We are a start-up selling control software for laser marking, and our pilot users need a rig on their own benches to try it.
Please design a two-mirror laser scan head over a motorised XY table, with mirrors and table able to move at the same time.

1. We need 25 a year, built to order. A precision machine shop will make them. It has no moulds or casting patterns, and one fitter does the assembly.
2. The table travels 200 mm each way and carries 34 kg. Any spot on a flat 200 x 200 mm sample must be markable.
3. The empty table reaches 2 m/s on both axes. Loaded, it may run slower.
4. Each mirror swings ±10° at up to 9000°/s. With the table still, the marking field is at least 45 mm across.
5. Our beam is 20 mm in diameter and enters level from the right. Its source bolts on with four M4 screws on a 32 mm square.
6. Samples up to 5 mm thick must come into focus by hand adjustment. Blocks 12 mm thick may need a change of work holding.
7. Our cabinet gives each table axis 80 V, 4 A continuous and 16 A peak. Each mirror gets ±40 V, 5 A and 20 A peak. Panel connectors on the rig are D-sub, shell size B.
8. If a table drive runs away at full current, the table must stop at its end without damage.
9. The room is a lab with marking dust. Users wipe the rig daily, and a 20 N push on a table cover must not make it touch anything that moves.
10. Water at 3 bar (6 mm tube) and clean dry air (4 mm tube) are at the bench.
11. It must fit 1000 x 700 mm of bench and 480 mm of height, leads excluded, and weigh under 60 kg for two people to carry.
12. Users bolt cameras beside the work, on M6 threads at 25 mm pitch.
13. Laser, enclosure and stop circuit are ours.

The designer's answer:

**Two metres a second inside 200 mm**

The table speed is the hardest need, so I start there. To reach 2 m/s and stop again within 200 mm, an axis needs at least 2²/(2 × 0.1) = 20 m/s². A screw of 20 mm lead would turn at 6000 rpm, and a belt would put its stretch between motor and work. I choose linear motors. An iron-core motor gives more force for its size, but it pulls hard on the rails and cogs. An ironless coil in a U-shaped magnet track does neither.

The coil I can buy gives 78 N at 4 A, so the cabinet's 16 A gives about 310 N. I stack two equal stages, with the work moving and the head fixed. A moving head would drag the laser source and water hoses about. The lower axis then carries the upper stage, about 15 kg in all: 310/15 = 20.7 m/s², or 97 mm to reach full speed. That leaves 6 mm in the middle, before friction. The upper axis moves about 4 kg and, at 310/4 = 78 m/s², has plenty in hand.

Each stage's length follows from the travel. The carriage is 165 mm long, each shock absorber stands out 17 mm, and it meets the end plate 4 mm past the travel: 165 + 200 + 2 × 21 = 407 mm of base. Two 12.5 mm end plates make 432 mm. The 360 mm track covers the 142 mm coil over the whole travel.

Two size 12 profile rails, 88 mm apart, carry four long ball blocks. The worst place is 34 kg with the upper carriage at its end. About 38 kg then stands 100 mm off the lower stage's middle: 38 × 9.81 × 0.1 = 37 N m, or ±212 N a block. With 120 N of weight on each, two blocks see about 330 N and two are lifted with about 90 N. These blocks hold both ways and are rated in kilonewtons.

A runaway gathers force times distance, whatever the load: 310 N × (200 + 4 + 14 mm) = 68 J. Two absorbers at each end of the carriage take 70 J in an emergency, and 44 J at every stroke against 30 J for the empty lower axis at full speed. Braked evenly over 14 mm, 68 J is 4.86 kN, acting 36.5 mm up an end plate whose two screws sit at 9.5 mm: 4.86 × 36.5/9.5/2 = 9.3 kN a screw. An M5 of class 10.9 has 11.8 kN of proof load, so these screws are 10.9, and the absorbers' peak force may be at most 11.8/9.3 = 1.27 times the even one.

**Holding the head over a table that moves both ways**

A single column would have to stand behind everything that moves, 280 mm from the lens. A bridge lets the upper stage pass beneath it and brings the beam's face within 101 mm of the lens. Posts and crossbeam are 100 x 50 T-slot profile, with 575 mm clear between the posts for the 432 mm stage. All stands on a bought 900 x 600 x 12.7 breadboard, which gives users their M6 grid. The motor's reaction goes into the board and not through the bridge.

**A 20 mm beam on two small mirrors**

At full swing the beam meets a mirror at 55°, so it needs 20/cos 55° = 35 mm; both mirrors are 36 mm wide. The first throws the beam ±20° over 27 mm, so the second must catch 2 × (27 tan 20° + 10/cos 20°) = 41 mm, and about 2 mm more as it slopes away from the first. It is 44 mm long.

Each mirror sits directly on a moving-magnet motor, so no lead flexes and no gear adds play. The second mirror has 9 g × 36²/12 = 970 g mm², and I put its whole rotor at about 1400. Reaching 9000°/s (157 rad/s) within 10° takes 157²/(2 × 0.175) × 1.4e-6 = 0.10 N m, against a 0.17 N m peak. The continuous rating is 0.034 N m, so such swings can fill only about a ninth of the time. A cross pin through each shaft meets rubber-sleeved stops at 11.4°.

Both motors sit in one bored aluminium block. Each coil gives off some 10 W by my estimate, in a closed housing, so one bent stainless tube carries water round the block. It has no joint inside the head. Purge air enters the hood and leaves by the beam entry and by six 2 mm holes in the head's left wall; this keeps dust off the mirrors. The source's flange may seal the entry, and without the holes bench air, which I take as 7 bar at most, would then lift the hood with 0.7 × 158 × 121 = 13 kN. A 0.5 mm restrictor in the air fitting lets in about 19 litres a minute, and the holes pass that at under 0.005 bar. They must be kept clear when the rig is wiped.

An 80 mm f-theta lens gives 80 × 0.349 = ±28 mm. A 160 mm lens would double the field, but would lift the head by roughly 80 mm and break the height limit. The table covers the rest anyway. The lens sits in a sleeve with an M90 x 1 thread, jammed by a knurled ring, and moves the focus from 0.5 mm below the work plate to 6 mm above it.

**Dust, and sixteen moving cables**

A fixed cover passes between each carriage and its tabletop. Strips on the base reach 3.5 mm up behind its skirts as a labyrinth. The skirts also make it stiff: 20 N in the middle bends it under 0.2 mm. On one edge, the worst place, 20 N also twists it, and that skirt sinks about 0.45 mm of the 0.8 mm free below it. The cover's folded corner, 3 mm round inside, then still clears the carriage by 0.5 mm. A square edge on the cable guide would have 0.2 mm left, so that edge is rounded and has 0.8 mm.

Each carriage sends out eight 2.2 mm cables side by side. The chains bend them at 25.4 mm radius, over eleven times their diameter. The lower chain carries both bands: 2 × 18.4 mm in 38 mm. Stage cables end at four D-sub sockets on a plate beside the lower stage's rear end.

**Making 25, and taking one apart**

With no moulds or patterns, stage bases, carriages, head body and hood are milled from 6061. In the base, rail seats, shoulders and dowel holes come from one set-up, so that the axes run straight and square. Yokes and spine are mild steel, ground and nickel-plated; the yokes carry the magnets' flux. Trays, arms, covers and connector parts are 5052 sheet, cut and bent. The cable guide has a closed curved slot, so it is printed. Extruded channel for the covers might need a die of its own, so they are folded from 2.5 mm sheet. Their skirts and end notches are milled afterwards, as a fold holds some ±0.3 mm and a push leaves only 0.35 mm free below a skirt. Rails, coils, magnets, bearings, mirrors, lens, scales and chains are bought.

The fitter bolts each steel track together bare, then slides the magnets into their pockets from the open side. Lower stage, connector plate and upper stage follow, then chains and work plate. The mirror motors go into their block, the block into the head, and the head onto the finished bridge. For service, the front plate comes off and four screws from below free the hood. It lifts off with the water connected and its sockets wired, as the water tubes leave through notches open to the seam.

**Against the thirteen needs**

1. Volume and shop: met.
2. Travel 200 mm: met. Payload 34 kg: met at the rails; sag of the upper base where it overhangs is to be measured. Sample: met. The lens stands 13.5 mm in front of the middle of travel and 2.5 mm to one side, so the worst corner lies 13.7 mm off the field's centre. A strip of about 7 mm at the plate's rear edge, wider at its corners, stays out of reach.
3. 2 m/s: met on the upper axis. On the lower it is to be tested, as half a kilogram more than estimated would use up the 6 mm. Whether 80 V still drives 16 A at 2 m/s must be worked out from the coil's resistance; if either falls short, the upper stage must be lighter. Full force can be used only (78/310)² = 6% of the time.
4. Swing: met, with stops at 11.4°. Mirrors and table have separate drives, so they can move together. Mirror speed: to be tested. Field: about 54 mm round, as the lens barrel clips the corners; an estimate, to be tested.
5. Flange: met. Beam: met once centred. Four screws cannot centre a source exactly, and a 20 mm entry would clip its beam, so the entry is bored to 22 mm, like the hole in the motor block behind it. The source must still be centred within 0.2 mm: at full swing the mirrors have only 0.56 mm of width to spare on each side, the spot wanders 0.22 mm on them, and (0.56 - 0.22) × cos 55° = 0.2 mm. Screw holes of 4.5 mm let it shift 0.25 mm, so it needs a centring gauge, which isn't in the model yet.
6. Focus: nominally up to 6 mm on the plate and from 9 to 15.5 mm on the bare tabletop. Work between 6 and 9 mm needs packing. Only 0.5 mm is spare below the plate, so the tolerances of working distance and stacked heights must be added up, and a shim drawn if they exceed it.
7. Supplies and connectors: met, with the mirror drives limited to the coils' 4 A. The head's cables end in round push-pull plugs, so the cabinet needs sockets to suit; leads from the table's sockets are not included.
8. Runaway: 68 J against 70 J, to be tested, along with the four M6 screws and two dowels that hold the upper stage. First the absorbers' maker must allow an impact at up to √(2 × 310 × 0.204/4) = 5.6 m/s, from the empty upper axis; a coil above 70/0.218 = 321 N needs larger absorbers. The limit sensors, two Hall switches under a board on each carriage, should trip about 2 mm past the travel, but at the extremes of tolerance the absorbers may touch first.
9. Cover push: met; pushed at its edge, a skirt sinks about 0.45 mm of 0.8 mm, and the corner above it stays 0.5 mm clear of the carriage. Dust sealing and daily wiping: to be tested.
10. Water: met. Air: met, up to 7 bar.
11. Size: met, 902 x 606 x 419 mm with the table at the back of its travel. Mass: about 52.5 kg, summed from the parts, to be weighed. Threads for brackets that lock the stages in carrying are drawn; the brackets are still missing.
12. M6 grid: met, at 25 mm pitch beside the stages.
13. No laser, guard or stop circuit is included.

You set no marking accuracy, and I claim none until a rig is measured. The lower chain also passes only 1 mm under the upper base, so it must be ordered without camber and its links must not be allowed to ride up, and its arm clears the connector cover by only 2.5 mm.

design.py (build123d, millimetres) builds the pieces and their assembly, and ends with product, the parts list, where each made piece names the folder of its shop programs. Its other words: bodies: what moves as one, the first standing still; joins: how the copies of a body hold; joints: a tree, each at 0 in the pose drawn; loops: pins that close a linkage; cables: drawn only; order: each copy with the way it comes from, and how far; show: about six seconds of the product at work; carries: the load of its use; yearly: how many are made in a year; spec: the ratings, loads, sizes and flows of such a product; drives: what moves each axis; tools: tool points with their payload. Part 1 of 4:

FILE: design.py
"""Two-mirror laser scan head on a bridge, over two crossed linear motor stages on a breadboard."""

import math
from dataclasses import dataclass, replace
from functools import cache

from build123d import *


# ---------------------------------------------------------------- holes and screws
PITCH = {2: 0.4, 2.5: 0.45, 3: 0.5, 4: 0.7, 5: 0.8, 6: 1}
CLEARANCE = {2: 2.4, 2.5: 2.9, 3: 3.4, 4: 4.5, 5: 5.5, 6: 6.6}
SEAT = {2.5: 5, 3: 6, 4: 8, 5: 9.5, 6: 11}  # counterbores for ISO 4762 heads
CAP_HEAD = {2: (3.8, 1.5), 2.5: (4.5, 2), 3: (5.5, 2.5), 4: (7, 3), 5: (8.5, 4), 6: (10, 5)}  # ISO 4762: head, key
BUTTON_HEAD = {2.5: (4.7, 1.5), 3: (5.7, 2), 4: (7.6, 2.5), 5: (9.5, 3), 6: (10.5, 4)}  # ISO 7380: head, key
SUNK_HEAD = 2.24  # ISO 10642: head over shank
POINT = 0.5 / math.tan(math.radians(59))  # height of a drill's point over its diameter
LEAD_IN = 0.3
DOWEL, DOWEL_L, DOWEL_DEPTH = 4, 10, 5  # ISO 2338
PIN_FIT = 0.02  # a pin's hole is reamed so much under where it is pressed, and over where it slides
DOWEL_PRESS, DOWEL_SLIP = DOWEL - PIN_FIT, DOWEL + PIN_FIT
UP, DOWN, RIGHT, LEFT, BACK, FRONT = (0, 0, 1), (0, 0, -1), (1, 0, 0), (-1, 0, 0), (0, 1, 0), (0, -1, 0)
BOTH = (-1, 1)


@dataclass(frozen=True)
class Holes:
    """Like holes that enter a face at spots and run along way."""

    spots: list
    way: tuple
    drill: float
    depth: float
    through: bool = False
    tap: float = 0
    pitch: float = 0
    ream: float = 0
    finished: float = 0  # depth of the thread or of the reamed part
    seat: tuple = ()  # counterbore: diameter, depth
    sink: float = 0  # diameter of a 90 degree countersink


def tapped(m, spots, way, length, through=False, pitch=0):
    pitch = pitch or PITCH[m]
    drill = round(m - pitch, 2 if m < 3 else 1)
    return Holes(spots, way, drill, length if through else length + 2.5 * pitch, through, tap=m, pitch=pitch, finished=length)


def clear(m, spots, way, length, seat=0, sunk=False):
    return Holes(spots, way, CLEARANCE[m], length, True, seat=(SEAT[m], seat) if seat else (), sink=SUNK_HEAD * m * sunk)


def reamed(d, spots, way, length=DOWEL_DEPTH + 0.5, through=False):
    return Holes(spots, way, round(d - 0.2, 1), length if through else length + 1, through, ream=d, finished=length, sink=d + 2 * LEAD_IN)


def at_height(spots, z):
    return [(x, y, z) for x, y in spots]


def corners(x, y):
    return [(i * x, j * y) for i in BOTH for j in BOTH]


def row(count, pitch):
    return [(k - (count - 1) / 2) * pitch for k in range(count)]


def polar(radius, angle):
    return radius * math.cos(math.radians(angle)), radius * math.sin(math.radians(angle))


def facing(spot, way):
    """The place at spot whose z axis looks along way."""
    return Plane(spot, z_dir=way).location


def heads(holes, lift=0):
    """Where the screws of these holes bear."""
    way = Vector(holes.way)
    return [facing(Vector(spot) + way * ((holes.seat[1] if holes.seat else 0) - lift), -way) for spot in holes.spots]


def dowels(holes):
    return [facing(Vector(spot) + Vector(holes.way) * DOWEL_DEPTH, -Vector(holes.way)) for spot in holes.spots]


# ---------------------------------------------------------------- features
def block(x0, x1, y0, y1, z0, z1, radius=0, mode=Mode.ADD):
    with BuildSketch(Plane.XY.offset(z0), mode=Mode.PRIVATE) as plan:
        with Locations(((x0 + x1) / 2, (y0 + y1) / 2)):
            if radius:
                RectangleRounded(abs(x1 - x0), abs(y1 - y0), radius)
            else:
                Rectangle(abs(x1 - x0), abs(y1 - y0))
    extrude(plan.sketch, amount=z1 - z0, dir=UP, mode=mode)


def prism(plane, points, length, mode=Mode.ADD):
    """A polygon on plane, extruded along its normal. A corner (x, y, r) is rounded."""
    with BuildSketch(plane, mode=Mode.PRIVATE) as section:
        Polygon(*[p[:2] for p in points], align=None)
        for x, y, radius in (p for p in points if len(p) == 3):
            fillet(section.vertices().sort_by_distance((x, y, 0))[0], radius)
    extrude(section.sketch, amount=length, dir=plane.z_dir, mode=mode)


def turned(points, mode=Mode.ADD):
    """A half section (radius, z) revolved about z."""
    with BuildSketch(Plane.XZ, mode=Mode.PRIVATE) as section:
        Polygon(*points, align=None)
    return revolve(section.sketch, Axis.Z, mode=mode)


def rod(d, spot, way, length, mode=Mode.ADD):
    with BuildSketch(Plane(spot, z_dir=way), mode=Mode.PRIVATE) as end:
        Circle(d / 2)
    extrude(end.sketch, amount=length, dir=way, mode=mode)


def hexagon(across, z0, z1, mode=Mode.ADD):
    with BuildSketch(Plane.XY.offset(z0), mode=Mode.PRIVATE) as end:
        RegularPolygon(across / 2, 6, major_radius=False)
    extrude(end.sketch, amount=z1 - z0, dir=UP, mode=mode)


def drill(*table):
    for h in table:
        r = (h.tap or h.ream or h.drill) / 2
        side = [(r, 0)]
        if h.seat:
            side = [(h.seat[0] / 2, 0), (h.seat[0] / 2, h.seat[1]), (r, h.seat[1])]
        if h.sink:
            side = [(h.sink / 2, 0), (r, h.sink / 2 - r)]
        if h.through:
            side += [(r, h.depth), (0, h.depth)]
        else:
            side += [(r, h.finished), (h.drill / 2, h.finished)] if h.finished else []
            side += [(h.drill / 2, h.depth), (0, h.depth + POINT * h.drill)]
        with BuildPart(mode=Mode.PRIVATE) as hole:
            turned([(0, 0), *side])
        with Locations(*[facing(spot, h.way) for spot in h.spots]):
            add(hole.part, mode=Mode.SUBTRACT)


def mirrored(half):
    """A section that is symmetric about its second axis, from its right half."""
    return [*half, *[(-p[0], *p[1:]) for p in reversed(half)]]


# ---------------------------------------------------------------- standard parts
@cache
def make_cap_screw(m, length):
    head, key = CAP_HEAD[m]
    with BuildPart() as screw:
        turned([(0, -length), (0.4 * m, -length), (m / 2, 0.1 * m - length), (m / 2, 0), (head / 2, 0), (head / 2, 0.9 * m), (head / 2 - 0.1 * m, m), (0, m)])
        hexagon(key, 0.45 * m, m, Mode.SUBTRACT)
    return screw.part


@cache
def make_button_screw(m, length):
    head, key = BUTTON_HEAD[m]
    high = 0.55 * m
    with BuildPart() as screw:
        with BuildSketch(Plane.XZ):
            with BuildLine():
                Polyline((0.2 * head, high), (0, high), (0, -length), (0.4 * m, -length), (m / 2, 0.1 * m - length), (m / 2, 0), (head / 2, 0), (head / 2, 0.15 * high))
                ThreePointArc((head / 2, 0.15 * high), (0.38 * head, 0.66 * high), (0.2 * head, high))
            make_face()
        revolve(axis=Axis.Z)
        hexagon(key, 0.4 * high, high, Mode.SUBTRACT)
    return screw.part


@cache
def make_sunk_screw(m, length):
    head = SUNK_HEAD * m
    with BuildPart() as screw:
        turned([(0, -length), (0.4 * m, -length), (m / 2, 0.1 * m - length), (m / 2, (m - head) / 2), (head / 2, 0), (0, 0)])
        hexagon(BUTTON_HEAD[m][1], -0.44 * m, 0, Mode.SUBTRACT)
    return screw.part


@cache
def make_pin(d, length):
    with BuildPart() as pin:
        Cylinder(d / 2, length, align=(Align.CENTER, Align.CENTER, Align.MIN))
        chamfer(pin.edges().filter_by(GeomType.CIRCLE), 0.1 * d)
    return pin.part


@cache
def make_ring(bore, outside, high):
    with BuildPart() as ring:
        turned([(bore / 2, 0), (outside / 2, 0), (outside / 2, high), (bore / 2, high)])
    return ring.part


# ================================================================ breadboard and bridge
GRID, COLUMNS, ROWS = 25, 36, 24
BOARD_L, BOARD_W, BOARD_T, BOARD_R = COLUMNS * GRID, ROWS * GRID, 12.7, 3
BOARD_CORNERS = corners((BOARD_L - GRID) / 2, (BOARD_W - GRID) / 2)
BOARD_GRID = tapped(6, [(x, y, BOARD_T) for x in row(COLUMNS, GRID) for y in row(ROWS, GRID) if (x, y) not in BOARD_CORNERS], DOWN, BOARD_T, True)
BOARD_FIXING = clear(6, at_height(BOARD_CORNERS, BOARD_T), DOWN, BOARD_T, seat=6.5)


def make_breadboard():
    with BuildPart() as board:
        block(-BOARD_L / 2, BOARD_L / 2, -BOARD_W / 2, BOARD_W / 2, 0, BOARD_T, BOARD_R)
        drill(BOARD_FIXING, BOARD_GRID)
    return board.part


HANDLE_PITCH, HANDLE_L, HANDLE_TOP_L, HANDLE_GAP, HANDLE_H, HANDLE_GRIP = 6 * GRID, 180, 134, 128, 46, 9
HANDLE_W, HANDLE_TOP_W, HANDLE_FOOT, HANDLE_SEAT = 27, 23, 17, 9
HANDLES = [Pos(k * (BOARD_L - GRID) / 2, GRID / 2, BOARD_T) for k in BOTH]
HANDLE_HOLES = clear(6, [(0, k * HANDLE_PITCH / 2, HANDLE_H) for k in BOTH], DOWN, HANDLE_H, seat=HANDLE_H - HANDLE_SEAT)


def make_handle():
    with BuildPart() as handle:
        prism(Plane.YZ.offset(-HANDLE_W / 2), mirrored([(HANDLE_L / 2, 0), (HANDLE_L / 2, HANDLE_FOOT, 3), (HANDLE_TOP_L / 2, HANDLE_H, 5)]), HANDLE_W)
        prism(Plane.XZ.offset(-HANDLE_L / 2), mirrored([(HANDLE_W / 2, 0), (HANDLE_W / 2, HANDLE_FOOT), (HANDLE_TOP_W / 2, HANDLE_H, 3)]), HANDLE_L, Mode.INTERSECT)
        prism(Plane.YZ.offset(-HANDLE_W / 2), mirrored([(HANDLE_GAP / 2, 0), (HANDLE_GAP / 2 - 2, HANDLE_H - HANDLE_GRIP, 6)]), HANDLE_W, Mode.SUBTRACT)
        for k in BOTH:
            block(-9.5, 9.5, k * (HANDLE_TOP_L / 2 + 1), k * (HANDLE_L / 2 - 2.5), HANDLE_FOOT - 3, HANDLE_H, 2, Mode.SUBTRACT)
        drill(HANDLE_HOLES)
    return handle.part


# 25 series T-slot profile, 100 x 50
PROFILE_W, PROFILE_D, PROFILE_R, CORE_D, CORE, WEB = 100, 50, 1.5, 4.2, 8.6, 2.2
SLOT_W, SLOT_LIP, SLOT_ROOM, SLOT_SHOULDER, SLOT_FLOOR, SLOT_DEPTH = 6.5, 2.2, 14, 3.9, 5.4, 8.2
SLOT = mirrored([(SLOT_W / 2, 0), (SLOT_W / 2, SLOT_LIP), (SLOT_ROOM / 2, SLOT_LIP), (SLOT_ROOM / 2, SLOT_SHOULDER), (SLOT_FLOOR / 2, SLOT_DEPTH)])
PROFILE_CORES = [(x, y) for x in row(4, GRID) for y in row(2, GRID)]
POST_H, BEAM_L, BRIDGE_X, BRIDGE_FRONT = 250, 775, 12.5, 125
BRIDGE_Y, BEAM_Z = BRIDGE_FRONT + PROFILE_D / 2, BOARD_T + POST_H + PROFILE_W / 2
BEAM_SLOTS = [BEAM_Z + z for z in row(4, GRID)]
POSTS = [Pos(BRIDGE_X + k * (BEAM_L - PROFILE_W) / 2, BRIDGE_Y, BOARD_T) for k in BOTH]
BEAM = Plane((BRIDGE_X - BEAM_L / 2, BRIDGE_Y, BEAM_Z), x_dir=UP, z_dir=RIGHT).location
ANCHOR_D, ANCHOR_SEAT, ANCHOR_DEPTH, ANCHOR_DROP, ANCHOR_AXIS, ANCHOR_BEARS = 14, 14.2, 9.6, 10.3, 5, 1.5  # anchor fasteners join posts and beam
ANCHORS = [Pos(k * PROFILE_W / 2, y, POST_H - ANCHOR_DROP) * Rot(0, 0, 90 + 90 * k) for k in BOTH for y in row(2, GRID)]


def around_profile(side):
    """Joins what side(half length, distance from the middle, cells) gives for the four faces."""
    points = []
    for turn, (long, deep) in enumerate([(PROFILE_W, PROFILE_D), (PROFILE_D, PROFILE_W)] * 2):
        c, s = [(1, 0), (0, 1), (-1, 0), (0, -1)][turn]
        points += [(c * x - s * y, s * x + c * y, *rest) for x, y, *rest in side(long / 2, deep / 2, long // GRID)]
    return points


def slotted_side(half, out, cells):
    return [(half, out, PROFILE_R), *[(x + t, out - d) for x in reversed(row(cells, GRID)) for t, d in SLOT]]


def hollow_side(half, out, cells):  # the profile's hollow
    tip, root = (GRID - SLOT_ROOM) / 2 - WEB, (GRID - CORE) / 2
    bay = mirrored([(root, GRID - root), (root, SLOT_DEPTH + 1.5), (tip, SLOT_DEPTH + 1.5 - root + tip), (tip, WEB)])
    return [(x + t, out - d) for x in reversed(row(cells - 1, GRID)) for t, d in bay][:-1]


PROFILE_OUTLINE, PROFILE_HOLLOW = around_profile(slotted_side), around_profile(hollow_side)


def profile(length):
    prism(Plane.XY, PROFILE_OUTLINE, length)
    prism(Plane.XY, PROFILE_HOLLOW, length, Mode.SUBTRACT)
    drill(Holes(at_height(PROFILE_CORES, 0), UP, CORE_D, length, True))


def make_post():
    with BuildPart() as post:
        profile(POST_H)
        for place in ANCHORS:
            rod(ANCHOR_SEAT, place.position, place.x_axis.direction, ANCHOR_DEPTH, Mode.SUBTRACT)
    return post.part


def make_crossbeam():
    with BuildPart() as beam:
        profile(BEAM_L)
    return beam.part


def make_anchor():
    with BuildPart() as anchor:
        rod(ANCHOR_D, (0.2, 0, 0), RIGHT, ANCHOR_DEPTH - 0.2)
        rod(CAP_HEAD[5][0] + 0.2, (ANCHOR_AXIS, 0, ANCHOR_BEARS), DOWN, ANCHOR_D, Mode.SUBTRACT)
        rod(CLEARANCE[5], (ANCHOR_AXIS, 0, 0), UP, ANCHOR_D, Mode.SUBTRACT)
    return anchor.part


NUT_TOP, NUT_BOTTOM, NUT_W, NUT_FOOT = 0.8, 6.2, 11, 8  # slot nuts
NUTS = {"Anchor nut": (5, 9, [0]), "T nut": (6, 12, [0]), "Double T nut": (6, 45, row(2, GRID))}  # thread, length, holes


def nut_holes(name):
    m, _, spots = NUTS[name]
    return tapped(m, [(x, 0, -NUT_TOP) for x in spots], DOWN, NUT_BOTTOM - NUT_TOP, True)


def make_slot_nut(name):
    """Lies along x, under the profile's face at z = 0."""
    length, neck = NUTS[name][1], SLOT_W / 2 - 0.1
    with BuildPart() as nut:
        prism(Plane.YZ.offset(-length / 2), mirrored([(neck, -NUT_TOP), (neck, -SLOT_LIP), (NUT_W / 2, -SLOT_LIP), (NUT_W / 2, -4.6), (NUT_FOOT / 2, -NUT_BOTTOM)]), length)
        drill(nut_holes(name))
    return nut.part


CAP_T = 3
CAP_PEG, CAP_PEG_D = 8, CORE_D + 0.1
END_CAPS = [BEAM * Pos(x, 0, z) * Rot(turn, 0, 0) for z, turn in ((0, 180), (BEAM_L, 0)) for x in row(2, PROFILE_D)]


def make_end_cap():
    with BuildPart() as cap:
        block(-PROFILE_D / 2 + 0.1, PROFILE_D / 2 - 0.1, -PROFILE_D / 2, PROFILE_D / 2, 0, CAP_T, PROFILE_R)
        chamfer(cap.faces().sort_by(Axis.Z)[-1].edges(), 0.8)
        for x, y in corners(GRID / 2, GRID / 2):
            rod(CAP_PEG_D, (x, y, 0), DOWN, CAP_PEG)
    return cap.part


BRACKET, BRACKET_T, BRACKET_FIRST = 50, 4, 12.5
BRACKET_SPOTS = [(x, BRACKET_FIRST + d) for x in row(2, GRID) for d in (0, GRID)]
BRACKET_FOOT = clear(6, [(x, -d, BRACKET_T) for x, d in BRACKET_SPOTS], DOWN, BRACKET_T)
BRACKET_LEG = clear(6, [(x, -BRACKET_T, d) for x, d in BRACKET_SPOTS], BACK, BRACKET_T)
BRACKETS = [Pos(BRIDGE_X + k * (BEAM_L - BRACKET) / 2, BRIDGE_Y, BOARD_T) * Rot(0, 0, turn) * Pos(0, -PROFILE_D / 2, 0) for k in BOTH for turn in (0, 180)]  # each post stands between two
BRACKET_SECTION = [(0, 0), (0, BRACKET), (-BRACKET_T, BRACKET, 1.5), (-BRACKET_T, BRACKET_T, 2), (-BRACKET, BRACKET_T, 1.5), (-BRACKET, 0)]


def make_foot_bracket():
    with BuildPart() as bracket:
        prism(Plane.YZ.offset(-BRACKET / 2), BRACKET_SECTION, BRACKET)
        drill(BRACKET_FOOT, BRACKET_LEG)
    return bracket.part


HEAD_CABLE, TIE_REACH, TIE_HIGH, TIE_BOSS = 12, 21, 9.5, 4
TIE_SPOTS = [((321, BRIDGE_FRONT, BEAM_SLOTS[3]), -42), ((309, BRIDGE_FRONT, BEAM_SLOTS[1]), -52)]  # screw, slope of the cable
TIE_MOUNTS = [Plane(spot, x_dir=RIGHT, z_dir=FRONT).location * Rot(0, 0, slope) for spot, slope in TIE_SPOTS]


def make_tie_mount():
    """A saddle with its cable tie; the cable runs along x."""
    with BuildPart() as mount:
        block(-6, 6, -TIE_REACH - 6, 6, 0, 2.5, 5.9)
        prism(Plane.XY, [(0, 5), (-17, -8, 3), (-6, -17), (0, -17)], 2.5)
        rod(12, (0, 0, 0), UP, TIE_BOSS)
        rod(HEAD_CABLE + 3, (-2.4, -TIE_REACH, TIE_HIGH), RIGHT, 4.8)
        block(-3.5, 3.5, 6.5 - TIE_REACH, 12.5 - TIE_REACH, 2.5, 12, 1)
        rod(HEAD_CABLE + 0.4, (-6, -TIE_REACH, TIE_HIGH), RIGHT, 12, Mode.SUBTRACT)
        drill(clear(6, [(0, 0, TIE_BOSS)], DOWN, TIE_BOSS))
    return mount.part


# ================================================================ linear stage: travel along x, cables on the +y side
STAGE_L, STAGE_W, STAGE_H, TRAVEL, END_T = 432, 165, 70, 200, 12.5
BASE_L, SIDE = STAGE_L - 2 * END_T, STAGE_W / 2
STAGE_X, STAGE_Y = 12.5, 37.5  # middle of the lower stage on the board
Y_AT, X_AT = 5.5, -49  # carriages from the middle of their travel
Y_STAGE = Pos(STAGE_X, STAGE_Y, BOARD_T) * Rot(0, 0, -90)
X_STAGE = Pos(STAGE_X, STAGE_Y - Y_AT, BOARD_T + STAGE_H)
STAGES = [Y_STAGE, X_STAGE]
SLIDES = [Y_STAGE * Pos(Y_AT, 0, 0), X_STAGE * Pos(X_AT, 0, 0)]

LEDGE_H, LEDGE_SLOPE, BASE_H = 19, 30, 27
LEDGE_IN = SIDE - (BASE_H - LEDGE_H) / math.tan(math.radians(LEDGE_SLOPE))
WALL_IN, SHOULDER_H, RAIL_SEAT, TRACK_SEAT = 59, 17, 15, 8
TRACK_BACK, TRACK_ROOM = -24.5, 31
RAIL_Y, RAIL_W, RAIL_H, RAIL_L, RAIL_PITCH, RAIL_SEATS = 44, 12, 8, 405, 25, 4.5  # size 12 miniature guide
RAIL_SHOULDERS = (-RAIL_Y - RAIL_W / 2, RAIL_Y + RAIL_W / 2)  # each rail lies against one; the master rail is the first
BLOCK_L, BLOCK_W, BLOCK_H, BLOCK_UNDER, BLOCK_X, BLOCK_SCREWS = 45.4, 27, 13, 3, 57, 20
MOUNT, MOUNT_SEAT = 3 * GRID, 14  # rows of M6 holes from the middle, height of their seats
MOUNT_X, LONE_MOUNT = (75, 87.5, 100, 125, 135, 175), 175
MOUNT_POCKETS = [(i * a, i * b, j * MOUNT - SEAT[6] / 2, j * MOUNT + SEAT[6] / 2) for i in BOTH for j in BOTH for a, b in ((69, 111), (119, 143))]
MOUNT_POCKET_R = 3
SQUARING_DOWELS = [(k * 70, 25) for k in BOTH]  # they square the upper stage to the lower one's tabletop
END_SCREW_Y, END_SCREW_Z = 58.5, 9.5
YOKE_L, YOKE_W, YOKE_T, SPINE_W, SPINE_H = 360, 44, 5.8, 12, 17.8
MAGNET_L, MAGNET_W, MAGNET_T, POLES, POLE_PITCH, MAGNET_Y = 20, 30, 5, 16, 22.5, 4
MAGNET_SEAT, MAGNET_SEAT_W, MAGNET_SEAT_R = 1, MAGNET_L + 0.2, 2.5  # a pocket for each magnet, open to the front
TRACK_H, TRACK_PITCH, SPINE_DOWEL_L = 2 * YOKE_T + SPINE_H, 55, 24
TRACK_SCREWS = [(x, SPINE_W / 2) for x in row(7, TRACK_PITCH)]
YOKE_SCREWS, SPINE_DOWELS = ([(k * n * TRACK_PITCH, SPINE_W / 2) for k in BOTH for n in bays] for bays in ((0.5, 2.5), (1.5,)))
LIMIT_X, LIMIT_Y, LIMIT_SENSOR, LIMIT_D, LIMIT_T = 122, -54.5, 12, 6, 6  # the limits trip about 2 past the travel, before the shock absorbers meet
TRAY_SCREWS, TRAY_SCREW_Z, BASE_EARTH_X = (-50, 30, 112.5), 11, -155
SHIPPING_X = (-112.5, -70)  # threads in base and carriage for the shipping bracket, which comes off before use

RAIL_HOLES = Holes([(x, 0, RAIL_H) for x in row(16, RAIL_PITCH)], DOWN, 3.5, RAIL_H, True, seat=(6, RAIL_SEATS))
BASE_RAIL = tapped(3, [(x, k * RAIL_Y, RAIL_SEAT) for k in BOTH for x, _, _ in RAIL_HOLES.spots], DOWN, 7.5)
BASE_TRACK = tapped(4, [(x, TRACK_BACK + y, TRACK_SEAT) for x, y in TRACK_SCREWS], DOWN, TRACK_SEAT, True)
BASE_MOUNT = clear(6, [(i * x, j * MOUNT, MOUNT_SEAT) for j in BOTH for i in BOTH for x in MOUNT_X], DOWN, MOUNT_SEAT)
BASE_ENDS = [tapped(5, [(k * BASE_L / 2, j * END_SCREW_Y, END_SCREW_Z) for j in BOTH], (-k, 0, 0), 14.5) for k in BOTH]
BASE_TRAY = tapped(4, [(x, SIDE, TRAY_SCREW_Z) for x in TRAY_SCREWS], FRONT, 8.2)
BASE_EARTH = tapped(4, [(BASE_EARTH_X, SIDE, TRAY_SCREW_Z)], FRONT, 8.2)
BASE_SHIPPING = tapped(4, [(SHIPPING_X[0], SIDE, TRAY_SCREW_Z)], FRONT, 8.2)
BASE_DOWELS = Holes(at_height(SQUARING_DOWELS, TRACK_SEAT), DOWN, DOWEL - 0.2, TRACK_SEAT, True, ream=DOWEL_SLIP, finished=TRACK_SEAT)
BASE_LIMITS = [(k * LIMIT_X, LIMIT_Y) for k in BOTH]


def make_stage_base():
    with BuildPart() as base:
        prism(Plane.YZ.offset(-BASE_L / 2), mirrored([(SIDE, 0), (SIDE, LEDGE_H), (LEDGE_IN, BASE_H)]), BASE_L)
        for y0, y1, floor in ((-WALL_IN, WALL_IN, SHOULDER_H), (*RAIL_SHOULDERS, RAIL_SEAT), (TRACK_BACK, TRACK_ROOM, TRACK_SEAT)):
            block(-BASE_L / 2, BASE_L / 2, y0, y1, floor, BASE_H, mode=Mode.SUBTRACT)
        for pocket in MOUNT_POCKETS:
            block(*pocket, MOUNT_SEAT, BASE_H, MOUNT_POCKET_R, Mode.SUBTRACT)
        for x, y in corners(LONE_MOUNT, MOUNT):
            rod(SEAT[6], (x, y, MOUNT_SEAT), UP, BASE_H, Mode.SUBTRACT)
        for x, y in BASE_LIMITS:
            rod(LIMIT_D + 0.1, (x, y, SHOULDER_H), DOWN, LIMIT_T, Mode.SUBTRACT)
        drill(BASE_RAIL, BASE_TRACK, BASE_MOUNT, *BASE_ENDS, BASE_TRAY, BASE_EARTH, BASE_SHIPPING, BASE_DOWELS)
    return base.part


def rail_section(play=0):
    side = RAIL_W / 2 + play
    return mirrored([(side, 0), (side, 4.6 - play), (side - 1, 5.6 - play), (side - 1, 6 + play), (side, 7 + play), (side, RAIL_H + play)])


def make_rail():
    with BuildPart() as rail:
        prism(Plane.YZ.offset(-RAIL_L / 2), rail_section(), RAIL_L)
        drill(RAIL_HOLES)
    return rail.part


BLOCK_HOLES = tapped(3, at_height(corners(BLOCK_SCREWS / 2, BLOCK_SCREWS / 2), BLOCK_H), DOWN, 3.6)


def make_ball_block():
    with BuildPart() as runner:
        block(-BLOCK_L / 2, BLOCK_L / 2, 0.4 - BLOCK_W / 2, BLOCK_W / 2 - 0.4, BLOCK_UNDER, BLOCK_H - 0.4, 1)
        block(-16.2, 16.2, -BLOCK_W / 2, BLOCK_W / 2, BLOCK_UNDER, BLOCK_H)
        prism(Plane.YZ.offset(-BLOCK_L / 2), rail_section(0.02), BLOCK_L, Mode.SUBTRACT)
        drill(BLOCK_HOLES)
    return runner.part


YOKE_HOLES = clear(4, at_height(TRACK_SCREWS, YOKE_T), DOWN, YOKE_T, seat=1.5)
YOKE_FIXING = clear(4, at_height(YOKE_SCREWS, YOKE_T), DOWN, YOKE_T, seat=3)
YOKE_PINS = reamed(DOWEL_SLIP, at_height(SPINE_DOWELS[1:], 0), UP, YOKE_T, True)
YOKE_SLOT, YOKE_SLOT_L, YOKE_SLOT_W = SPINE_DOWELS[0], DOWEL + 1, DOWEL + 0.05  # one dowel places the yoke; the other only aligns it, in a slot along the track, whose width holds +-0.02
SPINE_HOLES = clear(4, at_height(TRACK_SCREWS, SPINE_H), DOWN, SPINE_H)
SPINE_THREADS = tapped(4, at_height(YOKE_SCREWS, SPINE_H), DOWN, SPINE_H, True)
SPINE_PINS = reamed(DOWEL_PRESS, at_height(SPINE_DOWELS, SPINE_H), DOWN, SPINE_H, True)
MAGNET_SEAT_BACK = MAGNET_Y - TRACK_BACK - MAGNET_W / 2 - MAGNET_SEAT_R  # the magnet stops at the pocket's round corners
SPINE = Pos(0, TRACK_BACK, TRACK_SEAT + YOKE_T)
YOKES = [Pos(0, TRACK_BACK, TRACK_SEAT + YOKE_T) * Rot(0, 180, 0), Pos(0, TRACK_BACK, TRACK_SEAT + YOKE_T + SPINE_H)]


def make_yoke():
    with BuildPart() as yoke:
        block(-YOKE_L / 2, YOKE_L / 2, 0, YOKE_W, 0, YOKE_T, 2)
        with BuildSketch():
            with Locations(*[(x, MAGNET_SEAT_BACK) for x in row(POLES, POLE_PITCH)]):
                RectangleRounded(MAGNET_SEAT_W, YOKE_W, MAGNET_SEAT_R, align=(Align.CENTER, Align.MIN))
        extrude(amount=MAGNET_SEAT, mode=Mode.SUBTRACT)
        with BuildSketch():
            with Locations(YOKE_SLOT):
                SlotOverall(YOKE_SLOT_L, YOKE_SLOT_W)
        extrude(amount=YOKE_T, mode=Mode.SUBTRACT)
        chamfer(yoke.edges(Select.LAST).group_by(Axis.Z)[0], LEAD_IN)
        drill(YOKE_HOLES, YOKE_FIXING, YOKE_PINS)
    return yoke.part


def make_spine():
    with BuildPart() as spine:
        block(-YOKE_L / 2, YOKE_L / 2, 0, SPINE_W, 0, SPINE_H)
        drill(SPINE_HOLES, SPINE_THREADS, SPINE_PINS)
    return spine.part


def make_track_magnet():
    with BuildPart() as magnet:
        block(-MAGNET_L / 2, MAGNET_L / 2, -MAGNET_W / 2, MAGNET_W / 2, -MAGNET_T, 0)
    return magnet.part


SCALE_L, SCALE_W, SCALE_T, SCALE_Y = 240, 6, 0.2, -31.4
SEAL_T, SEAL_FOOT, SEAL_TOP = 1, 18, 37.5  # a labyrinth strip: it reaches 3.5 up behind the cover's skirt and touches nothing


def make_scale():
    with BuildPart() as tape:
        block(-SCALE_L / 2, SCALE_L / 2, -SCALE_W / 2, SCALE_W / 2, 0, SCALE_T)
    return tape.part


def make_side_seal():
    with BuildPart() as seal:
        block(-BASE_L / 2 + 0.2, BASE_L / 2 - 0.2, 0, SEAL_T, SEAL_FOOT, SEAL_TOP)
    return seal.part


COVER_W, COVER_TOP, COVER_T, COVER_R, SKIRT, COVER_SCREW_Y = 137, 54, 2.5, 3, 34, 45  # folded sheet; the skirts are milled to depth afterwards
COVER_TONGUE, COVER_NOTCH_R, COVER_GAP = 124, 2.5, 0.8  # the tongue stays on the flat between the bends; the notches keep a cutter's radius
COVER_SECTION = [*mirrored([(COVER_W / 2 - COVER_T, SKIRT), (COVER_W / 2 - COVER_T, COVER_TOP - COVER_T, COVER_R)]), *mirrored([(-COVER_W / 2, SKIRT), (-COVER_W / 2, COVER_TOP, COVER_R + COVER_T)])]
COVER_HOLES = clear(3, at_height(corners((STAGE_L - END_T) / 2, COVER_SCREW_Y), COVER_TOP), DOWN, COVER_T)


def make_cover():
    with BuildPart() as cover:
        prism(Plane.YZ.offset(-STAGE_L / 2), COVER_SECTION, STAGE_L)
        for x, y in corners(BASE_L / 2 - COVER_GAP, COVER_TONGUE / 2):
            block(x, 2 * x, y, 2 * y, SKIRT, COVER_TOP, COVER_NOTCH_R, Mode.SUBTRACT)
        drill(COVER_HOLES)
    return cover.part


END_W, END_LEDGE, END_KNEE, END_R = 140, 20, 32.5, 8
END_EAR = COVER_TONGUE / 2 + COVER_GAP
END_OUTLINE = mirrored([(SIDE, 0), (SIDE, END_LEDGE), (END_W / 2, END_KNEE, END_R), (END_W / 2, COVER_TOP - 1), (END_W / 2 - 1, COVER_TOP), (END_EAR, COVER_TOP), (END_EAR, COVER_TOP - COVER_T)])
END_HOLES = clear(5, [(k * END_SCREW_Y, END_SCREW_Z, END_T) for k in BOTH], DOWN, END_T, seat=5.5)
END_COVER = tapped(3, [(k * COVER_SCREW_Y, COVER_TOP - COVER_T, END_T / 2) for k in BOTH], FRONT, 6.5)
END_PLATES = [Plane((k * BASE_L / 2, 0, 0), x_dir=(0, k, 0), z_dir=(k, 0, 0)).location for k in BOTH]


def make_end_plate():
    with BuildPart() as plate:
        prism(Plane.XY, END_OUTLINE, END_T)
        drill(END_HOLES, END_COVER)
    return plate.part


# Two shock absorbers in each end of the carriage meet the end plate 4 past the travel. A pair takes 44 J at every stroke and 70 J in an emergency:
# the empty lower stage carries 30 J at full speed, and a runaway at peak force gathers 68 J.
SHOCK_THREAD, SHOCK_PITCH, SHOCK_STUD, SHOCK_L, SHOCK_D, SHOCK_Z = 12, 1, 22, 50, 10.6, 36.5
SHOCK_COLLAR, SHOCK_HEX, SHOCK_STROKE, PLUNGER_ROD, PLUNGER_CAP, PLUNGER_CAP_L = 3, 14, 14, 4, 8, 5


def make_shock_absorber():
    with BuildPart() as body:
        turned([(0, -SHOCK_L), (SHOCK_D / 2, -SHOCK_L), (SHOCK_D / 2, -SHOCK_STUD), (SHOCK_THREAD / 2, -SHOCK_STUD), (SHOCK_THREAD / 2, 0), (0, 0)])
        hexagon(SHOCK_HEX, 0, SHOCK_COLLAR)
        rod(PLUNGER_CAP + 0.2, (0, 0, SHOCK_COLLAR), DOWN, PLUNGER_CAP_L + 0.5, Mode.SUBTRACT)
        rod(PLUNGER_ROD + 0.04, (0, 0, 0), DOWN, SHOCK_STUD + SHOCK_STROKE, Mode.SUBTRACT)
    return body.part


def make_plunger():
    with BuildPart() as plunger:
        rod(PLUNGER_CAP, (0, 0, SHOCK_COLLAR + SHOCK_STROKE), DOWN, PLUNGER_CAP_L)
        rod(PLUNGER_ROD, (0, 0, SHOCK_STROKE), DOWN, SHOCK_STUD + SHOCK_STROKE - 1)
    return plunger.part


CARRIAGE_L, WING_IN, WING_CHAMFER, TABLE_T = 165, 70, 4, 14
CARRIAGE_Z, TABLE_Z, HALF = RAIL_SEAT + BLOCK_H, STAGE_H - TABLE_T, CARRIAGE_L / 2
DECK_Z, SKIRT_GROOVE, WING_TOP = 50, 64.5, 33.2
TUNNEL, TUNNEL_Z = (-25.5, 30.5), 41
SEAL_GROOVE, SEAL_GROOVE_Z = (56.8, 60.2), SEAL_TOP + 1
DATUM_LIP, DATUM_X, DATUM_H = (BLOCK_W / 2 - RAIL_Y, TUNNEL[0]), 30, 2  # the master rail's blocks lie against these lips
CABLE_WAY, CHANNEL, CHANNEL_Z, WINDOW_R = 12, 9.5, 44, 4.5
WINDOWS = [(-CABLE_WAY, CABLE_WAY, TUNNEL[1] - WINDOW_R, SIDE + WINDOW_R), (-17, 17, -SEAL_GROOVE[0] + 1.5, -40), (-CHANNEL, CHANNEL, -50, -14)]
GUIDE_MOUTH, GUIDE_EAR, GUIDE_EAR_W, GUIDE_EAR_T, GUIDE_EAR_R, GUIDE_SEAT, GUIDE_SCREW_X, GUIDE_PLAY = 44, 22, 8, 2, 2.5, 46, 17, 0.2
GUIDE_POCKET = (-GUIDE_EAR - GUIDE_PLAY, GUIDE_EAR + GUIDE_PLAY, GUIDE_MOUTH - GUIDE_PLAY, GUIDE_MOUTH + GUIDE_EAR_W + GUIDE_PLAY)
GUIDE_SCREWS = [(k * GUIDE_SCREW_X, GUIDE_MOUTH + GUIDE_EAR_W / 2) for k in BOTH]
COIL_L, COIL_BAR, COIL_GAP, COIL_FOOT = 142, (20.5, 30), 0.7, 9
COIL_Y, COIL_SCREWS = sum(COIL_BAR) / 2, (-60, -25, 25, 60)
READHEAD_L, READHEAD_W, READHEAD_H, READHEAD_SCREW = 35, 12, 10.5, 14
LIMIT_BOARD_L, LIMIT_BOARD_W, LIMIT_BOARD_Y, LIMIT_SCREW, PCB_T = 54, 17, -48, 22.5, 1.6
WING_Y, TABLE_SCREW_X, TABLE_DOWEL_X = (WING_IN + SIDE) / 2, 60, 30
ARM_SCREWS, ARM_SCREW_Z, CARRIAGE_EARTH_X = (35, 65), 38, -48
TABLE_SCREWS, TABLE_DOWELS = corners(TABLE_SCREW_X, WING_Y), [(k * TABLE_DOWEL_X, -k * WING_Y) for k in BOTH]
DECK_T = DECK_Z - CARRIAGE_Z

CARRIAGE_BLOCKS = clear(3, [(x + a, y + b, DECK_Z) for x, y in corners(BLOCK_X, RAIL_Y) for a, b, _ in BLOCK_HOLES.spots], DOWN, DECK_T, seat=9)
CARRIAGE_COIL = clear(4, [(x, COIL_Y, DECK_Z) for x in COIL_SCREWS], DOWN, DECK_Z - TUNNEL_Z, seat=4.5)
CARRIAGE_READHEAD = clear(3, [(k * READHEAD_SCREW, SCALE_Y, DECK_Z) for k in BOTH], DOWN, DECK_T, seat=7)
CARRIAGE_LIMIT = tapped(2.5, [(k * LIMIT_SCREW, LIMIT_BOARD_Y, CARRIAGE_Z) for k in BOTH], UP, 5.5)
CARRIAGE_TABLE = tapped(5, at_height(TABLE_SCREWS, TABLE_Z), DOWN, 9)
CARRIAGE_DOWELS = reamed(DOWEL_PRESS, at_height(TABLE_DOWELS, TABLE_Z), DOWN)
CARRIAGE_ARM, CARRIAGE_EARTH, CARRIAGE_SHIPPING = (tapped(4, [(x, SIDE, ARM_SCREW_Z) for x in xs], FRONT, 8.2) for xs in (ARM_SCREWS, [CARRIAGE_EARTH_X], SHIPPING_X[1:]))
CARRIAGE_GUIDE = tapped(3, at_height(GUIDE_SCREWS, GUIDE_SEAT), DOWN, 7)
CARRIAGE_SHOCKS = [Holes([(k * HALF, j * RAIL_Y, SHOCK_Z) for j in BOTH], (-k, 0, 0), SHOCK_THREAD - SHOCK_PITCH, SHOCK_L + 1, tap=SHOCK_THREAD, pitch=SHOCK_PITCH, finished=SHOCK_STUD + 2) for k in BOTH]


def make_carriage():
    with BuildPart() as carriage:
        half = [(SIDE - WING_CHAMFER, CARRIAGE_Z), (SIDE, CARRIAGE_Z + WING_CHAMFER), (SIDE, TABLE_Z), (WING_IN, TABLE_Z), (WING_IN, WING_TOP), (SKIRT_GROOVE, WING_TOP), (SKIRT_GROOVE, DECK_Z)]
        prism(Plane.YZ.offset(-HALF), mirrored(half), CARRIAGE_L)
        block(-HALF, HALF, *TUNNEL, CARRIAGE_Z, TUNNEL_Z, mode=Mode.SUBTRACT)
        for k in BOTH:
            block(-HALF, HALF, k * SEAL_GROOVE[0], k * SEAL_GROOVE[1], CARRIAGE_Z, SEAL_GROOVE_Z, mode=Mode.SUBTRACT)
            block(k * DATUM_X, k * HALF, *DATUM_LIP, CARRIAGE_Z - DATUM_H, CARRIAGE_Z)
        for window in WINDOWS:
            block(*window, CARRIAGE_Z, TABLE_Z, WINDOW_R, Mode.SUBTRACT)
        block(*WINDOWS[2][:3], GUIDE_MOUTH, CHANNEL_Z, DECK_Z, WINDOW_R, Mode.SUBTRACT)
        block(*GUIDE_POCKET, GUIDE_SEAT, DECK_Z, GUIDE_EAR_R, Mode.SUBTRACT)
        drill(CARRIAGE_BLOCKS, CARRIAGE_COIL, CARRIAGE_READHEAD, CARRIAGE_LIMIT, CARRIAGE_TABLE, CARRIAGE_DOWELS, CARRIAGE_GUIDE)
        drill(CARRIAGE_ARM, CARRIAGE_EARTH, CARRIAGE_SHIPPING, *CARRIAGE_SHOCKS)
    return carriage.part


# The carriage's eight cables lie side by side as a band. A closed guide takes them over the side seal and under the cover's skirt.
STRANDS, STRAND, STRAND_PITCH = 8, 2.2, 2.3
STRAND_BEND, IN_CHANNEL = 3 * STRAND, CHANNEL_Z + STRAND / 2
GUIDE_SLOT, GUIDE_DROP_Y, GUIDE_LOW, GUIDE_RISE = 2.5, 62, 30.2, 55  # the slot's height, where it falls, its lowest level and the angle at which it leaves
GUIDE_FLOOR, GUIDE_INNER, GUIDE_GROOVE, GUIDE_TONGUE = 42.5, 59.8, (65, 33), -38  # the tongue roofs the channel in the deck
GUIDE_HOLES = clear(3, at_height(GUIDE_SCREWS, GUIDE_SEAT + GUIDE_EAR_T), DOWN, GUIDE_EAR_T)


def make_cable_guide():
    side, top = CABLE_WAY - GUIDE_PLAY, TABLE_Z - GUIDE_PLAY
    with BuildPart() as guide:
        prism(Plane.YZ.offset(-side), [(GUIDE_MOUTH, GUIDE_FLOOR), (GUIDE_INNER, GUIDE_FLOOR, 4), (GUIDE_INNER, CARRIAGE_Z), (SIDE - WING_CHAMFER, CARRIAGE_Z), (SIDE, CARRIAGE_Z + WING_CHAMFER), (SIDE, top),
                                       (WING_IN, top), (WING_IN, GUIDE_GROOVE[1], 1.5), (*GUIDE_GROOVE, 1.5), (GUIDE_GROOVE[0], DECK_Z, 1.5), (GUIDE_MOUTH, DECK_Z)], 2 * side)
        block(-GUIDE_EAR, GUIDE_EAR, GUIDE_MOUTH, GUIDE_MOUTH + GUIDE_EAR_W, GUIDE_SEAT, GUIDE_SEAT + GUIDE_EAR_T, GUIDE_EAR_R)
        block(GUIDE_PLAY - CHANNEL, CHANNEL - GUIDE_PLAY, GUIDE_TONGUE, GUIDE_MOUTH, IN_CHANNEL + GUIDE_SLOT / 2, DECK_Z)
        with BuildSketch(Plane.YZ):
            with BuildLine():
                run = Line((GUIDE_MOUTH, IN_CHANNEL), (GUIDE_DROP_Y - STRAND_BEND, IN_CHANNEL))
                over = JernArc(run @ 1, run % 1, STRAND_BEND, -90)
                fall = Line(over @ 1, (GUIDE_DROP_Y, GUIDE_LOW + STRAND_BEND))
                under = JernArc(fall @ 1, fall % 1, STRAND_BEND, 90 + GUIDE_RISE)
                PolarLine(under @ 1, 20, GUIDE_RISE)
            trace(line_width=GUIDE_SLOT)
        extrude(amount=CHANNEL, both=True, mode=Mode.SUBTRACT)
        drill(GUIDE_HOLES)
    return guide.part


BAND_CLAMP_L, BAND_CLAMP_W, BAND_CLAMP_H, BAND_CLAMP_SCREW, BAND_SQUEEZE = 32, 8, 5.5, 13, 0.1
BAND_CLAMP_HOLES = clear(3, [(0, k * BAND_CLAMP_SCREW, BAND_CLAMP_H) for k in BOTH], DOWN, BAND_CLAMP_H)


def make_band_clamp():
    """The band runs along x."""
    with BuildPart() as clamp:
        block(-BAND_CLAMP_W / 2, BAND_CLAMP_W / 2, -BAND_CLAMP_L / 2, BAND_CLAMP_L / 2, 0, BAND_CLAMP_H, 2)
        block(-BAND_CLAMP_W, BAND_CLAMP_W, -CHANNEL, CHANNEL, 0, STRAND - BAND_SQUEEZE, mode=Mode.SUBTRACT)
        drill(BAND_CLAMP_HOLES)
    return clamp.part


def clamp_threads(clamps):
    return tapped(3, [(clamp * Pos(x, y, 0)).position for clamp in clamps for x, y, _ in BAND_CLAMP_HOLES.spots], DOWN, SHEET_T, True)


LUG_RING, LUG_HOLE, LUG_T, LUG_BARREL, LUG_NECK, LUG_L = 8, 4.3, 0.8, 4, 6, 14  # ring terminal for M4


def make_earth_lug():
    """Its lead leaves along x."""
    with BuildPart() as lug:
        rod(LUG_RING, (0, 0, 0), UP, LUG_T)
        block(0, LUG_NECK + 1, -LUG_BARREL / 2, LUG_BARREL / 2, 0, LUG_T)
        rod(LUG_BARREL - 0.2, (LUG_NECK, 0, LUG_BARREL / 2), RIGHT, LUG_L - LUG_NECK)
        rod(STRAND, (LUG_NECK + 3, 0, LUG_BARREL / 2), RIGHT, LUG_L, Mode.SUBTRACT)
        rod(LUG_HOLE, (0, 0, 0), UP, LUG_T, Mode.SUBTRACT)
    return lug.part


TABLE_HOLES = clear(5, at_height(TABLE_SCREWS, TABLE_T), DOWN, TABLE_T, seat=5.5)
TABLE_PINS = reamed(DOWEL_SLIP, at_height(TABLE_DOWELS, 0), UP)
TABLE_GRID = tapped(6, at_height([p for n in (1, 2, 3) for p in corners(n * GRID, n * GRID)], TABLE_T), DOWN, TABLE_T, True)
TABLE_SQUARING = reamed(DOWEL_PRESS, [(-y, x, TABLE_T) for x, y in SQUARING_DOWELS], DOWN)


def make_tabletop():
    with BuildPart() as table:
        block(-HALF, HALF, -SIDE, SIDE, 0, TABLE_T)
        drill(TABLE_HOLES, TABLE_PINS, TABLE_GRID, TABLE_SQUARING)
    return table.part


COIL_HOLES = tapped(4, [(x, COIL_Y, TUNNEL_Z) for x in COIL_SCREWS], DOWN, 9)
READHEAD_HOLES = tapped(3, [(k * READHEAD_SCREW, 0, 0) for k in BOTH], DOWN, 6)
LIMIT_HOLES = Holes([(k * LIMIT_SCREW, 0, 0) for k in BOTH], UP, 2.7, PCB_T, True)
LIMIT_SOCKET = (7, 3.2, 6.2)  # JST SH, four ways, with its plug
LIMIT_CHIP = (2.9, 2.4, 1.1)  # Hall switch under the board


def make_coil_blade():
    inner = TRACK_SEAT + YOKE_T - MAGNET_SEAT + MAGNET_T + COIL_GAP
    with BuildPart() as coil:
        block(-COIL_L / 2, COIL_L / 2, *COIL_BAR, COIL_FOOT, TUNNEL_Z)
        block(-COIL_L / 2, COIL_L / 2, TRACK_BACK + SPINE_W + 1, COIL_BAR[0], inner, 2 * TRACK_SEAT + TRACK_H - inner)
        drill(COIL_HOLES)
    return coil.part


def make_readhead():
    with BuildPart() as head:
        block(-READHEAD_L / 2, READHEAD_L / 2, -READHEAD_W / 2, READHEAD_W / 2, -READHEAD_H, 0, 1)
        drill(READHEAD_HOLES)
    return head.part


def make_limit_board():
    with BuildPart() as board:
        block(-LIMIT_BOARD_L / 2, LIMIT_BOARD_L / 2, -LIMIT_BOARD_W / 2, LIMIT_BOARD_W / 2, 0, PCB_T, 1)
        drill(LIMIT_HOLES)
    return board.part


def make_small_part(size):
    """A socket or chip that stands on a board."""
    with BuildPart() as part:
        Box(*size, align=(Align.CENTER, Align.CENTER, Align.MIN))
    return part.part


PLATE_L, PLATE_W, PLATE_T = 232, 242, 9.5

PLATE_HOLES = clear(6, at_height(corners(MOUNT, MOUNT), PLATE_T), DOWN, PLATE_T, seat=6.3)
WORK_PLATE = SLIDES[1] * Pos(0, 0, STAGE_H)


def make_work_plate():
    with BuildPart() as plate:
        block(-PLATE_L / 2, PLATE_L / 2, -PLATE_W / 2, PLATE_W / 2, 0, PLATE_T)
        drill(PLATE_HOLES)
    return plate.part


# ---------------------------------------------------------------- cable chains
LINK_PITCH, LINK_W, LINK_H, LINK_BEND, CHEEK, LINK_PLAY, LINK_PIN, BAR_W, BAR_T = 15, 44, 14, 36, 1.4, 0.2, 4, 10, 1.5
CHAIN_Y, CHAIN_LOW, CHAIN_HIGH, CHAIN_FIXED, CHAIN_MOVING = 140, 11.2, 62, 25, 85
LINKS = (17, 19)
CHAIN_SHIFTS = [(0, 0), (3, 5)]  # the upper chain runs further out, clear of the work plate
OUTER_CHEEK = LINK_W / 2 - CHEEK
INNER_CHEEK = OUTER_CHEEK - LINK_PLAY - CHEEK
SHEET_T, SHEET_R, TRAY_LIFT = 3, 3, 1
FOOT_T, FOOT_L, FOOT_FROM_PIN, FOOT_SCREW_Y = 2, 22, 15, 10  # end links
COMB_L, COMB_T, COMB_TOP, COMB_TEETH, COMB_PITCH = 8, 2, -STRAND / 2 - 0.1, 5, 8  # strain relief on the end links
FOOT_SCREWS = [(-FOOT_FROM_PIN - FOOT_L / 2, k * FOOT_SCREW_Y) for k in BOTH]
FIXED_END, MOVING_END = Pos(CHAIN_FIXED, CHAIN_Y, CHAIN_LOW), Pos(CHAIN_MOVING, CHAIN_Y, CHAIN_HIGH)
ARM_TOP = CHAIN_HIGH - LINK_H / 2
CHAIN_BASES, CHAIN_SLIDES = ([place * Pos(*shift, 0) for place, shift in zip(places, CHAIN_SHIFTS)] for places in (STAGES, SLIDES))


def cheeks(x, tail, y, high=LINK_H):
    """Both cheeks round a pin at x, with tails that reach to x = tail."""
    for k in BOTH:
        rod(LINK_H, (x, k * y, 0), (0, k, 0), CHEEK)
        block(x, tail, k * y, k * (y + CHEEK), -high / 2, high / 2)


def link_pins(x):
    for k in BOTH:
        rod(LINK_PIN, (x, k * INNER_CHEEK, 0), (0, k, 0), LINK_W / 2 - INNER_CHEEK)


def link_eyes():
    rod(LINK_PIN + LINK_PLAY, (0, -LINK_W / 2, 0), BACK, LINK_W, Mode.SUBTRACT)


def make_chain_link():
    step = LINK_H / 2 + LINK_PLAY
    with BuildPart() as link:
        cheeks(0, LINK_PITCH - step, OUTER_CHEEK)
        link_eyes()
        cheeks(LINK_PITCH, step, INNER_CHEEK)
        link_pins(LINK_PITCH)
        for k in BOTH:
            block(step, LINK_PITCH - step, k * INNER_CHEEK, k * LINK_W / 2, -LINK_H / 2, LINK_H / 2)
            for start, side in (((LINK_PITCH - BAR_W) / 2, INNER_CHEEK - LINK_PLAY), (step, INNER_CHEEK)):
                block(start, (LINK_PITCH + BAR_W) / 2, -side, side, k * LINK_H / 2, k * (LINK_H / 2 - BAR_T))
    return link.part


def end_foot(under, reach):
    heel = -FOOT_FROM_PIN - FOOT_L
    block(heel, -FOOT_FROM_PIN, -LINK_W / 2, LINK_W / 2, under, under + FOOT_T)
    block(heel, heel + COMB_T, -LINK_W / 2, LINK_W / 2, under, COMB_TOP)
    for y in row(COMB_TEETH, COMB_PITCH):
        block(heel - COMB_L, heel, y - COMB_PITCH / 4, y + COMB_PITCH / 4, COMB_TOP - COMB_T, COMB_TOP)
    for k in BOTH:
        block(heel, -reach, k * INNER_CHEEK, k * LINK_W / 2, -LINK_H / 2, 0)
    drill(clear(3, at_height(FOOT_SCREWS, under + FOOT_T), DOWN, FOOT_T))


def make_fixed_end():
    with BuildPart() as end:
        end_foot(TRAY_LIFT + SHEET_T - CHAIN_LOW, LINK_H / 2 + LINK_PLAY)
        cheeks(0, -FOOT_FROM_PIN, INNER_CHEEK)
        link_pins(0)
    return end.part


def make_moving_end():
    with BuildPart() as end:
        end_foot(-LINK_H / 2, FOOT_FROM_PIN)
        cheeks(0, -FOOT_FROM_PIN, OUTER_CHEEK, LINK_H / 2)
        link_eyes()
    return end.part


def solve(rising, low, high):
    for _ in range(32):
        middle = (low + high) / 2
        low, high = (middle, high) if rising(middle) < 0 else (low, middle)
    return middle


@cache
def chain(stage, carriage):
    """Pin (x, z) and slope of each link, with the carriage at that place: two straight runs and a half circle."""
    radius = (CHAIN_HIGH - CHAIN_LOW) / 2

    def pins(bend):
        def track(run):
            turn = min(max((run - bend) / radius, 0), math.pi)
            return CHAIN_FIXED + min(run, bend) + radius * math.sin(turn) - max(run - bend - math.pi * radius, 0), CHAIN_LOW + radius * (1 - math.cos(turn))

        run, found = 0, [track(0)]
        for _ in range(LINKS[stage]):
            run = solve(lambda r: math.dist(track(r), found[-1]) - LINK_PITCH, run, run + 1.1 * LINK_PITCH)
            found.append(track(run))
        return found

    found = pins(solve(lambda bend: pins(bend)[-1][0] - carriage - CHAIN_MOVING, 0, LINKS[stage] * LINK_PITCH))
    return [(*a, math.degrees(math.atan2(abs(b[1] - a[1]), b[0] - a[0]))) for a, b in zip(found, found[1:])]


def chain_bends(stage, carriage):
    slopes = [0, *(slope for _, _, slope in chain(stage, carriage))]
    return [b - a for a, b in zip(slopes, slopes[1:])]


DRAWN_AT = (Y_AT, X_AT)
CHAIN_LINKS = [[CHAIN_BASES[k] * Pos(x, CHAIN_Y, z) * Rot(0, -slope, 0) for x, z, slope in chain(k, DRAWN_AT[k])] for k in (0, 1)]

TRAY_X, TRAY_OUT, TRAY_FLANGE = (-65, 120), 168, 18
ARM_X, ARM_OUT, ARM_FOOT, SHELF_X, SHELF_Y = (25, 75), 167, 32, -60, 97  # the arm's shelf carries the bands up to the chain
TRAY_TOP, BAND_BEND, RETURN_Y = TRAY_LIFT + SHEET_T, 15, 105.5  # the upper stage's band comes back along its tray at RETURN_Y
LANES = [CHAIN_Y + y for y in row(2, STRANDS * STRAND_PITCH)]  # in the lower chain: its own band, and the upper stage's
SHELF_CLAMPS = [Pos(0, SHELF_Y + BAND_CLAMP_W, ARM_TOP) * Rot(0, 0, 90), Pos(SHELF_X + BAND_CLAMP_W, LANES[1], ARM_TOP)]
TRAY_CLAMPS = [Pos(x, RETURN_Y, TRAY_TOP) for x in (-20, 102)]
TRAY_SIDE = clear(4, [(x, SIDE + SHEET_T, TRAY_SCREW_Z) for x in TRAY_SCREWS], FRONT, SHEET_T)
TRAY_CHAIN = tapped(3, [(CHAIN_FIXED + x + dx, CHAIN_Y + y + dy, TRAY_TOP) for dx, dy in CHAIN_SHIFTS for x, y in FOOT_SCREWS], DOWN, SHEET_T, True)
ARM_SIDE = clear(4, [(x, SIDE + SHEET_T, ARM_SCREW_Z) for x in ARM_SCREWS], FRONT, SHEET_T)
ARM_CHAIN = tapped(3, [(CHAIN_MOVING + x + dx, CHAIN_Y + y + dy, ARM_TOP) for dx, dy in CHAIN_SHIFTS for x, y in FOOT_SCREWS], DOWN, SHEET_T, True)
TRAY_BAND, ARM_BAND = clamp_threads(TRAY_CLAMPS), clamp_threads(SHELF_CLAMPS)


def bent_angle(x0, x1, heel, toe, tip):
    """Sheet bent once: from the outer corner heel (y, z), flat to y = toe and upright to z = tip."""
    y, z = heel
    dy, dz = math.copysign(SHEET_T, toe - y), math.copysign(SHEET_T, tip - z)
    prism(Plane.YZ.offset(x0), [(y, z, SHEET_R + SHEET_T), (toe, z), (toe, z + dz), (y + dy, z + dz, SHEET_R), (y + dy, tip), (y, tip)], x1 - x0)


def make_chain_tray():
    with BuildPart() as tray:
        bent_angle(*TRAY_X, (SIDE, TRAY_LIFT), TRAY_OUT, TRAY_FLANGE)
        drill(TRAY_SIDE, TRAY_CHAIN, TRAY_BAND)
    return tray.part


def make_chain_arm():
    with BuildPart() as arm:
        bent_angle(*ARM_X, (SIDE, ARM_TOP), ARM_OUT, ARM_FOOT)
        block(SHELF_X, ARM_X[0], SHELF_Y, ARM_OUT, ARM_TOP - SHEET_T, ARM_TOP)
        drill(ARM_SIDE, ARM_CHAIN, ARM_BAND)
    return arm.part


# ---------------------------------------------------------------- connectors: D-sub shell B, z out of the panel
DSUB_L, DSUB_W, DSUB_POSTS, DSUB_FLANGE, DSUB_BACK = 53, 12.5, 47, 1, 5
DSUB_BODY, DSUB_CUT = (41.3, 10.7, 3), (42.5, 12, 3)  # rear body to MIL-DTL-24308, and its window: length, width, corner
POST_TOP, POST_STUD, PLUG_EAR, PLUG_L, PLUG_T = 6.5, 5, 14.5, 49, 16
POST_THREAD = tapped(3, [(0, 0, POST_TOP)], DOWN, 4.7)
DSUB_SCREWS = [Pos(k * DSUB_POSTS / 2, 0, 0) for k in BOTH]


def dsub_shell(grow, z0, z1, mode=Mode.ADD):
    prism(Plane.XY.offset(z0), mirrored([(18 + grow, -4 - grow, 2), (19.3 + grow, 4 + grow, 2)]), z1 - z0, mode)


def make_socket():
    with BuildPart() as socket:
        block(-DSUB_L / 2, DSUB_L / 2, -DSUB_W / 2, DSUB_W / 2, 0, DSUB_FLANGE, 1)
        with BuildSketch():
            RectangleRounded(*DSUB_BODY)
        extrude(amount=-DSUB_BACK)
        dsub_shell(0, DSUB_FLANGE, POST_TOP)
        drill(Holes([(k * DSUB_POSTS / 2, 0, 0) for k in BOTH], UP, 3.2, DSUB_FLANGE, True))
    return socket.part


def make_jack_post():
    with BuildPart() as post:
        hexagon(4.75, DSUB_FLANGE, POST_TOP)
        rod(3, (0, 0, DSUB_FLANGE), DOWN, DSUB_FLANGE + POST_STUD)
        rod(3, (0, 0, POST_TOP), DOWN, POST_THREAD.finished, Mode.SUBTRACT)
    return post.part
